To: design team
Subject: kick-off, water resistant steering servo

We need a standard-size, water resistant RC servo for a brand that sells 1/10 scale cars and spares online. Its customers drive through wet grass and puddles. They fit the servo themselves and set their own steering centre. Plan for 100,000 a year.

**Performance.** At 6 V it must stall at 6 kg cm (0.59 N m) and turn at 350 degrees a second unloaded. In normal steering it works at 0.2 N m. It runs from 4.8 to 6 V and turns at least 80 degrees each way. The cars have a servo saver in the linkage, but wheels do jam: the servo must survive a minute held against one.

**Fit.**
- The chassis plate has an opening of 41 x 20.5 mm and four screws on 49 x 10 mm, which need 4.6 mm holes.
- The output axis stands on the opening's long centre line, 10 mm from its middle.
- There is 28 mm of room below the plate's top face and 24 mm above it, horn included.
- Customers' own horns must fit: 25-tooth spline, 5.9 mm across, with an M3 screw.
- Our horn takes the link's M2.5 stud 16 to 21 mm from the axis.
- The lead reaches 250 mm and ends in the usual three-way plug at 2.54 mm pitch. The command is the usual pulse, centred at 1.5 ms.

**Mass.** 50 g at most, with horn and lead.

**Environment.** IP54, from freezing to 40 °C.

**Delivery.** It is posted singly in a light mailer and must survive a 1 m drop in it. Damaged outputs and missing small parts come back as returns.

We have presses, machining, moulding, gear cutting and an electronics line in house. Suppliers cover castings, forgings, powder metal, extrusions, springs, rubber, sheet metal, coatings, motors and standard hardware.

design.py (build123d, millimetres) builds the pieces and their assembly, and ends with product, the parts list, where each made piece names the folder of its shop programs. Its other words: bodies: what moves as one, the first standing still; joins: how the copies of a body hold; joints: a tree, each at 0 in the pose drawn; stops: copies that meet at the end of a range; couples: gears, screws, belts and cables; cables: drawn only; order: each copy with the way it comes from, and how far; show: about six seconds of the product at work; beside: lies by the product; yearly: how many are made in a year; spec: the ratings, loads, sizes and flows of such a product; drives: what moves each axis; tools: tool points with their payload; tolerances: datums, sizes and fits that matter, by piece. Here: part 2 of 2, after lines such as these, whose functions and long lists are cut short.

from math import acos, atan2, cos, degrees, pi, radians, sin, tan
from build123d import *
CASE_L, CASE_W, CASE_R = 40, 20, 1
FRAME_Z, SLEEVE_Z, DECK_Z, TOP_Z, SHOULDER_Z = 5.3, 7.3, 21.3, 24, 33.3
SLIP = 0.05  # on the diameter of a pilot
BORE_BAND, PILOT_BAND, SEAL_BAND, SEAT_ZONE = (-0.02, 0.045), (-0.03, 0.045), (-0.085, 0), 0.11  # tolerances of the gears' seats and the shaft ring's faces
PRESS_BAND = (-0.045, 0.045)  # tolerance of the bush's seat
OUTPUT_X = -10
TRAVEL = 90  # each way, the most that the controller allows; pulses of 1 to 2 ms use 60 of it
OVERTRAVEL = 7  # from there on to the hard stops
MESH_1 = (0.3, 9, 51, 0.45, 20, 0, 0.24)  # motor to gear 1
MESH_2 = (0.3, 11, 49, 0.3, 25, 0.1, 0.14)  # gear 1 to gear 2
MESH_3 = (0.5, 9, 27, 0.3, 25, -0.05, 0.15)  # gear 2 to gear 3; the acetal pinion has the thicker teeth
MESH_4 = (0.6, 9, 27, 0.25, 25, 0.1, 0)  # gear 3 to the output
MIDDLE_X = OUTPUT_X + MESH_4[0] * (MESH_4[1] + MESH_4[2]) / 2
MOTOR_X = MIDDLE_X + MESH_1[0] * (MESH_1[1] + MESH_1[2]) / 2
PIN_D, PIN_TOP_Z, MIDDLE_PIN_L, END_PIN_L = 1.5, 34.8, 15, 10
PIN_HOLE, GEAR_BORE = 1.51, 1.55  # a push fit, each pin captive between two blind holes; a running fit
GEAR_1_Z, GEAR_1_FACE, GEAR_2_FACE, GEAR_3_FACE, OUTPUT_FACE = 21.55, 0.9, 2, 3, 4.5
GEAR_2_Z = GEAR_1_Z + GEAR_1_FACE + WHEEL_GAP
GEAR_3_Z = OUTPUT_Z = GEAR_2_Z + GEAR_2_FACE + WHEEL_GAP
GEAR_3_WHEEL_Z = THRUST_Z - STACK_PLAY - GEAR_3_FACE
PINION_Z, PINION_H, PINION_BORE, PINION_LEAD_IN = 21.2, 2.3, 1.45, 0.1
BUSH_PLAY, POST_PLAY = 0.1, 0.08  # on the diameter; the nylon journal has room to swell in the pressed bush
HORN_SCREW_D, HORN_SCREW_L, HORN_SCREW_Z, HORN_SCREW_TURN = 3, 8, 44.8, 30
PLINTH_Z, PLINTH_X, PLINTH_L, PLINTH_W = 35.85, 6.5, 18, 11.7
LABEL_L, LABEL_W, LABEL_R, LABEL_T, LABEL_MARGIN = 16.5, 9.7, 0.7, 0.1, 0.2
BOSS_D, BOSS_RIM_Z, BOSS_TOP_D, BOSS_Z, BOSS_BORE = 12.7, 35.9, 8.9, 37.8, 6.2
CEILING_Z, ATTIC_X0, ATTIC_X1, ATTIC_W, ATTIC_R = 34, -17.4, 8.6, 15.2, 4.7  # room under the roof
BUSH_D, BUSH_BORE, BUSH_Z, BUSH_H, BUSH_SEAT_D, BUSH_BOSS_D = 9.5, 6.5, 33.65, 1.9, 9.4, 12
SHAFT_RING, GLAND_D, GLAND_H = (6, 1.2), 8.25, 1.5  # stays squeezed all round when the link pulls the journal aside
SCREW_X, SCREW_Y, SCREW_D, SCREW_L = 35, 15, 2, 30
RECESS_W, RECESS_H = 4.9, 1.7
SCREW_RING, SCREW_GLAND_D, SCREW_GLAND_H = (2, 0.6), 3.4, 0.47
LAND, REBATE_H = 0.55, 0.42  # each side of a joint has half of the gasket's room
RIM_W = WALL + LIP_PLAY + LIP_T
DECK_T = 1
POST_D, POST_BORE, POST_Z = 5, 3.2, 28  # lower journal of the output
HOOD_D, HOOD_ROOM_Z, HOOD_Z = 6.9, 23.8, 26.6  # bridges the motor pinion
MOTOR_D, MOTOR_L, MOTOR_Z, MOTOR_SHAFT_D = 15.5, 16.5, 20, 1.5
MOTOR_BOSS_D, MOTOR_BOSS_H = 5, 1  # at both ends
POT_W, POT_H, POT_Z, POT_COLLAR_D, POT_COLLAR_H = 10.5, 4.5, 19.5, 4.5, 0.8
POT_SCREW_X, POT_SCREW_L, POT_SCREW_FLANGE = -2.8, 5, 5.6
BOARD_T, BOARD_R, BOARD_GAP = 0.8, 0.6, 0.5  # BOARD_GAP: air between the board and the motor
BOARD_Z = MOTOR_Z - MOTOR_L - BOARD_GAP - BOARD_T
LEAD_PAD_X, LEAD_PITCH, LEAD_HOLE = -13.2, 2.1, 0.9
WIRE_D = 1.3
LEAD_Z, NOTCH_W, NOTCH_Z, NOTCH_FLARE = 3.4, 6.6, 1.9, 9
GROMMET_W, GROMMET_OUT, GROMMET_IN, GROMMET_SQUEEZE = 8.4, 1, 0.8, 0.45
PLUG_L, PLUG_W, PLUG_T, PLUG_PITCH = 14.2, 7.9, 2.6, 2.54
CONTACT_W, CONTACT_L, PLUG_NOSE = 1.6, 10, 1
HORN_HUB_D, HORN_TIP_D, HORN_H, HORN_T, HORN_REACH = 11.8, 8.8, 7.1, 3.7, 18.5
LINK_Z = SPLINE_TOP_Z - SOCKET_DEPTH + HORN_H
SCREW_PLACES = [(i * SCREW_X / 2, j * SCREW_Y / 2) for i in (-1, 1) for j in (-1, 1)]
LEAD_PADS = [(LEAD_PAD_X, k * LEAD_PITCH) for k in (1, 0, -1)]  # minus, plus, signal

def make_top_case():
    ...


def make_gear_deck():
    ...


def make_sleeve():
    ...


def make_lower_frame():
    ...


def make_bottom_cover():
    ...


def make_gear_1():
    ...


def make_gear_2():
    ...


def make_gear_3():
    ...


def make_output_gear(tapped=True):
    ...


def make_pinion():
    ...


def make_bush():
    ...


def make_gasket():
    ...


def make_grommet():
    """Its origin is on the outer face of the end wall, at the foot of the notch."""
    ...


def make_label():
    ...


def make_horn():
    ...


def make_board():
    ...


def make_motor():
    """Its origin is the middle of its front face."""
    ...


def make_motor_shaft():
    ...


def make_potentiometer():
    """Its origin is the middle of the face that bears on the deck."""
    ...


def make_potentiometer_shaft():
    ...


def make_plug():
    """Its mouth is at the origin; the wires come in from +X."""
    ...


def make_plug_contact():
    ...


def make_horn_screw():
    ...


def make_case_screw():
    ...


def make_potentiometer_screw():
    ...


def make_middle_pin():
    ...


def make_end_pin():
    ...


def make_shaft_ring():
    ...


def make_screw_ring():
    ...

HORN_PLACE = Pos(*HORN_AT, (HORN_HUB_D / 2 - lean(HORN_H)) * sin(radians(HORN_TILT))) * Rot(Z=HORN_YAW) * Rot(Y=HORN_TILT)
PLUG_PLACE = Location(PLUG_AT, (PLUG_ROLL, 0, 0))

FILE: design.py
if __name__ == "__main__":
    gasket, case_screw, screw_ring, contact = make_gasket(), make_case_screw(), make_screw_ring(), make_plug_contact()
    assembly = Compound(children=[
        Location((0, 0, SLEEVE_Z)) * make_sleeve(),  # Sleeve-1
        Location((0, 0, 0)) * make_gear_deck(),  # Gear deck-1
        Location((0, 0, 0)) * make_lower_frame(),  # Lower frame-1
        Location((0, 0, 0)) * make_top_case(),  # Top case-1
        Location((0, 0, 0)) * make_bottom_cover(),  # Bottom cover-1
        Location((PLINTH_X, 0, PLINTH_Z - LABEL_T)) * make_label(),  # Label-1
        Location((0, 0, TOP_Z)) * gasket,  # Gasket-1
        Location((0, 0, FRAME_Z)) * gasket,  # Gasket-2
        Location((-CASE_L / 2, 0, NOTCH_Z)) * make_grommet(),  # Grommet-1
        *[Location((x, y, RECESS_H + SCREW_GLAND_H / 2)) * screw_ring for x, y in SCREW_PLACES],  # Screw ring
        *[Location((x, y, RECESS_H), (180, 0, 0)) * case_screw for x, y in SCREW_PLACES],  # Case screw
        Location((MOTOR_X, 0, MOTOR_Z)) * make_motor(),  # Motor-1
        Location((MOTOR_X, 0, MOTOR_Z)) * make_motor_shaft(),  # Motor shaft-1
        Location((MOTOR_X, 0, PINION_Z)) * make_pinion(),  # Pinion-1
        Location((0, 0, BOARD_Z)) * make_board(),  # Board-1
        Location((OUTPUT_X, 0, POT_Z)) * make_potentiometer(),  # Potentiometer-1
        Location((OUTPUT_X, 0, POT_Z)) * make_potentiometer_shaft(),  # Potentiometer shaft-1
        Location((POT_SCREW_X, 0, POT_Z - POT_H), (180, 0, 0)) * make_potentiometer_screw(),  # Potentiometer screw-1
        Location((MIDDLE_X, 0, PIN_TOP_Z - MIDDLE_PIN_L)) * make_middle_pin(),  # Middle pin-1
        Location((MOTOR_X, 0, PIN_TOP_Z - END_PIN_L)) * make_end_pin(),  # End pin-1
        Location((MIDDLE_X, 0, GEAR_1_Z)) * make_gear_1(),  # Gear 1-1
        Location((MOTOR_X, 0, GEAR_2_Z)) * make_gear_2(),  # Gear 2-1
        Location((MIDDLE_X, 0, GEAR_3_Z)) * make_gear_3(),  # Gear 3-1
        Location((OUTPUT_X, 0, OUTPUT_Z)) * make_output_gear(),  # Output gear-1
        Location((OUTPUT_X, 0, BUSH_Z)) * make_bush(),  # Bush-1
        Location((OUTPUT_X, 0, BUSH_Z + BUSH_H + GLAND_H / 2)) * make_shaft_ring(),  # Shaft ring-1
        Location((OUTPUT_X, 0, HORN_SCREW_Z), (0, 0, HORN_SCREW_TURN)) * make_horn_screw(),  # Horn screw-1
        HORN_PLACE * make_horn(),  # Horn-1
        PLUG_PLACE * make_plug(),  # Plug-1
        *[PLUG_PLACE * Pos(PLUG_NOSE, 0, k * PLUG_PITCH) * contact for k in (1, 0, -1)],  # Plug contact
    ])

# The lead is wound twice round the case. Each row: a place on its red middle wire, and the way from there to the black one.
LEAD_WAY = [
    ((-31.5, 5.8, 4.6), (0.5, 0.7, 0.5)), ((-30.4, 6.6, 17.5), (-0.7, 0.7, 0.2)), ((-26.3, 2.8, 18.7), (-0.1, 0.5, 0.9)), ((-22, -9.1, 12.9), (0.3, 0.2, 0.9)),
    ((-20.6, -10.6, 13.1), (0.3, 0.3, 1)), ((-15.8, -12.4, 13.9), (0, 0.4, 1)), ((-8.6, -13.2, 15), (0, 0.3, 1)), ((1.1, -12.9, 15.3), (0, 0.3, 1)),
    ((11, -12.5, 15.4), (0, 0.3, 1)), ((17.1, -12.2, 16.2), (0, 0.2, 1)), ((20.7, -10.1, 16.1), (-0.1, 0.1, 1)), ((22.7, -6, 16.2), (0, 0, 1)),
    ((22.6, -0.2, 16.4), (0, 0, 1)), ((23, 6.3, 16.8), (0, 0, 1)), ((20.2, 10.4, 16.8), (0, 0, 1)), ((15.6, 12, 16.9), (0, 0, 1)),
    ((0, 12.9, 17.6), (0, 0, 1)), ((-15.6, 12, 17.7), (0, 0, 1)), ((-20, 10.5, 17.7), (0, 0, 1)), ((-22.9, 6.3, 17.7), (0, 0, 1)),
    ((-22.4, -0.1, 16.9), (0, 0, 1)), ((-21.9, -4.9, 16.4), (0, 0, 1)), ((-19.8, -11.1, 17.4), (0.1, 0.1, 1)), ((-14.5, -13.2, 18.9), (0, 0.3, 1)),
    ((-8.1, -13.7, 20.2), (0, 0.4, 1)), ((1.4, -13.1, 20.4), (0, 0.4, 1)), ((11.3, -12.4, 20.5), (0, 0.4, 1)), ((17, -12.4, 21.1), (0, 0.5, 1)),
    ((21.5, -10.7, 20.6), (-0.5, 0.5, 1)), ((24.1, -6.6, 20.4), (-0.7, 0.2, 1)), ((25.7, -0.7, 19.3), (-0.6, 0.1, 1)), ((25.9, 5.1, 18.6), (-0.3, 0, 1)),
    ((23.8, 9.5, 18), (0, 0, 1)), ((19.5, 13.1, 17.4), (0, 0, 1)), ((12, 14.3, 16.5), (0, -0.1, 1)), ((0, 14.7, 15), (0, -0.3, 1)),
    ((-12, 14.8, 13.5), (0, -0.5, 1)),
]


def lead_wire(k):
    """One wire from its pad on the board to its contact in the plug: k is 1 for black, 0 for red, -1 for white."""
    out = Vector(-1, 0, 0)
    mouth = Vector(-CASE_L / 2 - GROMMET_OUT, 0, LEAD_Z)
    middle = [mouth, *[Vector(place) for place, _ in LEAD_WAY], (PLUG_PLACE * Pos(PLUG_L, 0, 0)).position]
    way = [((*LEAD_PADS[1 - k], BOARD_Z + BOARD_T + WIRE_D / 2), out)]
    way += [((x, k * LEAD_PITCH, LEAD_Z), out) for x in (RIM_W - CASE_L / 2, mouth.X)]
    for last, place, following, (_, toward_black) in zip(middle, middle[1:], middle[2:], LEAD_WAY):
        before, after = place - last, following - place
        heading = (before.normalized() * after.length + after.normalized() * before.length).normalized()
        across = Vector(toward_black) - heading * heading.dot(Vector(toward_black))
        way.append((place + across.normalized() * k * WIRE_D, heading))
    way += [((PLUG_PLACE * Pos(x, 0, k * PLUG_PITCH)).position, out) for x in (PLUG_L, PLUG_NOSE + CONTACT_L)]
    return [["case", [round(v, 2) for v in place], [round(v, 3) for v in heading]] for place, heading in way]


MOTOR = "brushed DC motor 15.5 x 16.5, 6 V 0.83 A stall, 13300 rpm, 3.3 mN m, knurled 1.5 shaft"
POTENTIOMETER = "servo potentiometer 5k linear 200 deg, 10.5 square, with long terminals for the board"
PLUG = "servo lead plug, power and signal, 6 V 3 A, 3-way 2.54 pitch, keyed, with crimp contacts"
PIN = {"material": "bearing steel 100Cr6", "finish": "steel"}
PBT = {"material": "PBT-GF30", "finish": "black plastic"}  # the case does not swell when damp
NYLON = {"material": "PA6-GF30", "finish": "black plastic"}
ACETAL = {"material": "acetal (POM)", "finish": "white plastic"}
ABOVE, BELOW = [0, 0, 1], [0, 0, -1]
SEAT_FACE = [0, (CASE_W - LAND) / 2, TOP_Z]  # where the top case bears on the deck


def held(x, z, d, band, **place):
    """A round feature on the centre line that is held closer than a moulding's general tolerance."""
    return {"at": [x, 0, z], "d": d, "size": list(band), **place}


product = {
    "name": "Water resistant RC servo, 6 kg cm",
    "yearly": 100000,
    "pieces": {
        "Top case": {"folder": "top_case", **PBT},
        "Gear deck": {"folder": "gear_deck", **PBT},
        "Sleeve": {"folder": "sleeve", "material": "aluminium 6063-T6", "finish": "aluminium"},
        "Lower frame": {"folder": "lower_frame", **PBT},
        "Bottom cover": {"folder": "bottom_cover", **PBT},
        "Horn": {"folder": "horn", **NYLON},
        "Output gear": {"folder": "output_gear", **NYLON},
        "Gear 3": {"folder": "gear_3", **NYLON},
        "Gear 2": {"folder": "gear_2", **ACETAL},
        "Gear 1": {"folder": "gear_1", **ACETAL},
        "Pinion": {"folder": "pinion", "material": "brass C360", "finish": "brass"},
        "Bush": {"folder": "bush", "material": "sintered bronze", "finish": "bronze"},
        "Gasket": {"folder": "gasket", "material": "silicone", "finish": "red rubber"},
        "Grommet": {"folder": "grommet", "material": "rubber NBR", "finish": "black rubber"},
        "Label": {"folder": "label", "material": "PET", "finish": "white plastic"},
        "Board": {"folder": "board", "material": "FR4", "finish": "green"},
        "Motor": {"bought": MOTOR, "material": "steel", "finish": "zinc steel", "grams": 15},
        "Motor shaft": {"bought": MOTOR, "material": "steel", "finish": "steel", "grams": 0.3},
        "Potentiometer": {"bought": POTENTIOMETER, "material": "PBT-GF30", "finish": "black plastic", "grams": 1},
        "Potentiometer shaft": {"bought": POTENTIOMETER, "material": "PBT-GF30", "finish": "black plastic", "grams": 0.2},
        "Potentiometer screw": {"bought": f"flanged pan head tapping screw {SCREW_D} x {POT_SCREW_L}", "material": "steel", "finish": "zinc steel", "grams": 0.2,
                                "threads": [{"male": True, "d": SCREW_D, "pitch": -0.6, "from": [0, 0, 0], "to": [0, 0, -POT_SCREW_L]}]},
        "Plug": {"bought": PLUG, "material": "PA6", "finish": "black plastic", "grams": 0.3},
        "Plug contact": {"bought": PLUG, "material": "brass", "finish": "gold", "grams": 0.1},
        "Middle pin": {"bought": f"gear shaft pin {PIN_D} h6 x {MIDDLE_PIN_L}, hardened and ground", **PIN, "grams": 0.21},
        "End pin": {"bought": f"gear shaft pin {PIN_D} h6 x {END_PIN_L}, hardened and ground", **PIN, "grams": 0.14},
        "Case screw": {"bought": f"flanged pan head tapping screw {SCREW_D} x {SCREW_L}", "material": "steel", "finish": "zinc steel", "grams": 0.85,
                       "threads": [{"male": True, "d": SCREW_D, "pitch": -0.6, "from": [0, 0, -SCREW_L / 2], "to": [0, 0, -SCREW_L]}]},
        "Horn screw": {"bought": f"ISO7045 M{HORN_SCREW_D}x{HORN_SCREW_L}", "finish": "nickel"},
        "Shaft ring": {"bought": "ORING {}x{}".format(*SHAFT_RING)},
        "Screw ring": {"bought": "ORING {}x{}".format(*SCREW_RING)},
    },
    "bodies": {
        "case": ["Sleeve-1"],
        "output": ["Output gear-1", "Horn screw-1", "Potentiometer shaft-1"],
        "gear 3": ["Gear 3-1"],
        "gear 2": ["Gear 2-1"],
        "gear 1": ["Gear 1-1"],
        "rotor": ["Motor shaft-1", "Pinion-1"],
    },
    "joins": [
        ["Gear deck-1", "Sleeve-1", "glue"],  # elastic sealant, in the groove all round the sleeve's end; so also the lower frame
        ["Lower frame-1", "Sleeve-1", "glue"],
        ["Motor-1", "Gear deck-1", "glue"],
        ["Board-1", "Motor-1", "solder"],
        ["Board-1", "Potentiometer-1", "solder"],
        ["Potentiometer shaft-1", "Output gear-1", "press"],  # on its greased flats
        ["Pinion-1", "Motor shaft-1", "press"],  # on the shaft's knurl
        ["Bush-1", "Top case-1", "press"],  # on six crush ribs, and captive between its shoulder and the output's collar
        ["Label-1", "Top case-1", "glue"],
    ],
    "joints": [
        {"name": "output", "type": "hinge", "on": "case", "moves": "output", "at": [OUTPUT_X, 0, BOSS_Z], "axis": ABOVE, "range": [-TRAVEL - OVERTRAVEL, TRAVEL + OVERTRAVEL]},
        {"name": "gear 3", "type": "hinge", "on": "case", "moves": "gear 3", "at": [MIDDLE_X, 0, GEAR_3_Z], "axis": ABOVE},
        {"name": "gear 2", "type": "hinge", "on": "case", "moves": "gear 2", "at": [MOTOR_X, 0, HOOD_Z], "axis": ABOVE},
        {"name": "gear 1", "type": "hinge", "on": "case", "moves": "gear 1", "at": [MIDDLE_X, 0, GEAR_1_Z], "axis": ABOVE},
        {"name": "rotor", "type": "hinge", "on": "case", "moves": "rotor", "at": [MOTOR_X, 0, MOTOR_Z], "axis": ABOVE},
    ],
    "stops": [{"joint": "output", "at": end, "between": ["Output gear-1", "Top case-1"]} for end in (-TRAVEL - OVERTRAVEL, TRAVEL + OVERTRAVEL)],
    "couples": [
        {"follows": "gear 3", "drive": "output", "ratio": -MESH_4[2] / MESH_4[1], "between": ["Gear 3-1", "Output gear-1"]},
        {"follows": "gear 2", "drive": "gear 3", "ratio": -MESH_3[2] / MESH_3[1], "between": ["Gear 2-1", "Gear 3-1"]},
        {"follows": "gear 1", "drive": "gear 2", "ratio": -MESH_2[2] / MESH_2[1], "between": ["Gear 1-1", "Gear 2-1"]},
        {"follows": "rotor", "drive": "gear 1", "ratio": -MESH_1[2] / MESH_1[1], "between": ["Pinion-1", "Gear 1-1"]},
    ],
    # Through the bridge's 0.1 ohm the motor stalls at 0.82 A and 3.25 mN m: x 227 x 0.8 = 0.59 N m, a third of it as a working load; 13300 rpm / 227 = 350 deg/s
    "drives": [{"joint": "output", "by": ["Motor-1", "Motor shaft-1"], "rated": 0.2, "peak": 0.59, "speed": 350, "brake": False}],
    "tools": [{"on": "Output gear-1", "at": [OUTPUT_X, HORN_REACH, LINK_Z], "payload_kg": 1.1}],
    # Supply: 4.8 to 6 V, 0.82 A at stall, from the car's speed controller through the plug (3 A) and the red and black wires.
    # Logic: 3.3 V, 5 mA, from the board's regulator; it feeds the controller and the potentiometer.
    # Motor: driven and braked by the board's interlocked H-bridge (4 A MOSFETs), through its two tags, which are soldered into the board.
    # Potentiometer: its three terminals are soldered into the board; its wiper goes to the controller's 10-bit analogue input, 0.2 degrees a count.
    # Command: pulses of 0.75 to 2.25 ms, 1.5 at centre, on the white wire to the controller, which holds the target within TRAVEL, short of the stops.
    # After 2 s of stall the controller drops to a third of the drive, 0.5 W in the motor. There is no holding brake or stop button: the plug cuts the drive.
    "cables": [{"d": WIRE_D, "finish": f"{colour} plastic", "through": lead_wire(k)} for k, colour in ((1, "black"), (0, "red"), (-1, "white"))],
    "order": [
        {"put": ["Sleeve-1"]},
        {"put": ["Gear deck-1"], "from": ABOVE, "travel": 10},
        {"put": ["Lower frame-1"], "from": BELOW, "travel": 10},
        {"put": ["Potentiometer-1", "Potentiometer shaft-1"], "from": BELOW, "travel": 30},
        {"put": ["Potentiometer screw-1"], "from": BELOW, "travel": 20},
        {"group": "drive", "steps": [
            {"put": ["Motor-1", "Motor shaft-1"]},
            {"put": ["Pinion-1"], "from": ABOVE, "travel": 5},
        ]},
        {"put": ["@drive"], "from": BELOW, "travel": 25},
        {"put": ["Gear 1-1"], "path": [[0, 0, 1.1], [-0.35, 0, 0], [0, 0, 12]]},
        {"put": ["Middle pin-1", "End pin-1"], "from": ABOVE, "travel": 12},
        {"put": ["Gear 2-1"], "from": ABOVE, "travel": 14},
        # An anvil backs the potentiometer through the open bottom while the output gear is pressed on
        {"put": ["Output gear-1"], "from": ABOVE, "travel": 14},
        {"put": ["Gear 3-1"], "from": ABOVE, "travel": 20},
        {"put": ["Gasket-1"], "from": ABOVE, "travel": 22},
        {"group": "top", "steps": [
            {"put": ["Top case-1"]},
            {"put": ["Shaft ring-1"], "from": BELOW, "travel": 16},
            {"put": ["Bush-1"], "from": BELOW, "travel": 16},
        ]},
        {"put": ["@top"], "from": ABOVE, "travel": 22},
        {"put": ["Gasket-2"], "from": BELOW, "travel": 8},
        # The board comes programmed, with the lead, its grommet and its plug on it. It drops over five terminals onto the frame's feet, and is soldered from its open side.
        {"put": ["Board-1", "Grommet-1", "Plug-1", "Plug contact-1", "Plug contact-2", "Plug contact-3"], "from": BELOW, "travel": 8},
        {"group": "bottom", "steps": [
            {"put": ["Bottom cover-1"]},
            {"put": [f"Screw ring-{k}" for k in (1, 2, 3, 4)], "from": BELOW, "travel": 5},
        ]},
        {"put": ["@bottom"], "from": BELOW, "travel": 8},
        {"put": [f"Case screw-{k}" for k in (1, 2, 3, 4)], "from": BELOW, "travel": 32},
        {"put": ["Label-1"], "from": ABOVE, "travel": 8},
        # As packed, the horn screw is only started; it is tightened when the user fits the horn
        {"put": ["Horn screw-1"], "from": ABOVE, "travel": 8},
        {"put": ["Horn-1"], "from": ABOVE, "travel": 10},
    ],
    # The seats that set the gears' centres, the bush's seat, and the two faces that squeeze the shaft ring
    "tolerances": {
        "Gear deck": {"datums": [SEAT_FACE, [OUTPUT_X, POST_D / 2, OUTPUT_Z], [*SCREW_PLACES[-1], DECK_Z + DECK_T]],
                      "features": [held(MIDDLE_X, DECK_Z - DECK_T, PIN_HOLE, BORE_BAND, position=SEAT_ZONE),
                                   held(MOTOR_X, HOOD_Z - DECK_T, PIN_HOLE, BORE_BAND, position=SEAT_ZONE),
                                   held(MOTOR_X, MOTOR_Z + MOTOR_BOSS_H / 2, MOTOR_BOSS_D + SLIP, PILOT_BAND, position=SEAT_ZONE)]},
        "Top case": {"datums": [SEAT_FACE, [OUTPUT_X, BUSH_SEAT_D / 2, BUSH_Z + BUSH_H / 2], [*SCREW_PLACES[-1], OUTPUT_Z]],
                     "features": [held(MIDDLE_X, CEILING_Z, PIN_HOLE, BORE_BAND, position=SEAT_ZONE),
                                  held(MOTOR_X, CEILING_Z, PIN_HOLE, BORE_BAND, position=SEAT_ZONE),
                                  held(OUTPUT_X, BUSH_Z + BUSH_H / 2, BUSH_SEAT_D, PRESS_BAND),
                                  held(OUTPUT_X, BUSH_Z + BUSH_H + GLAND_H / 2, GLAND_D, SEAL_BAND)]},
        "Output gear": {"features": [held(0, BUSH_Z + BUSH_H / 2 - OUTPUT_Z, BUSH_BORE - BUSH_PLAY, SEAL_BAND)]},
        "Gear 1": {"features": [held(0, GEAR_1_FACE, GEAR_BORE, BORE_BAND)]},
        "Gear 2": {"features": [held(0, GEAR_3_WHEEL_Z - GEAR_2_Z, GEAR_BORE, BORE_BAND)]},
    },
    "beside": ["Horn-1"],
    "show": [
        {"move": {"output": TRAVEL}, "seconds": 1.2},
        {"move": {"output": -TRAVEL}, "seconds": 1.8},
        {"move": {"output": TRAVEL / 2}, "seconds": 1.2},
        {"move": {"output": -TRAVEL / 2}, "seconds": 1},
        {"move": {"output": 0}, "seconds": 0.8},
    ],
    "spec": {
        "grams": 45,
        "volts": 6,
        "watts": 4.9,
        "ip": 54,
        "work": [{"drive": "rotor", "by": "motor", "out": "output", "travel": 2 * TRAVEL, "newtons": 590, "rated": 3.25}],  # N mm, both at stall
        "loads": [{"joint": "output", "newton_metres": 0.59},
                  {"on": "Output gear-1", "newtons": 32, "way": [1, 0, 0], "at": [OUTPUT_X, 0, LINK_Z]}],  # the link's pull at stall
    },
}
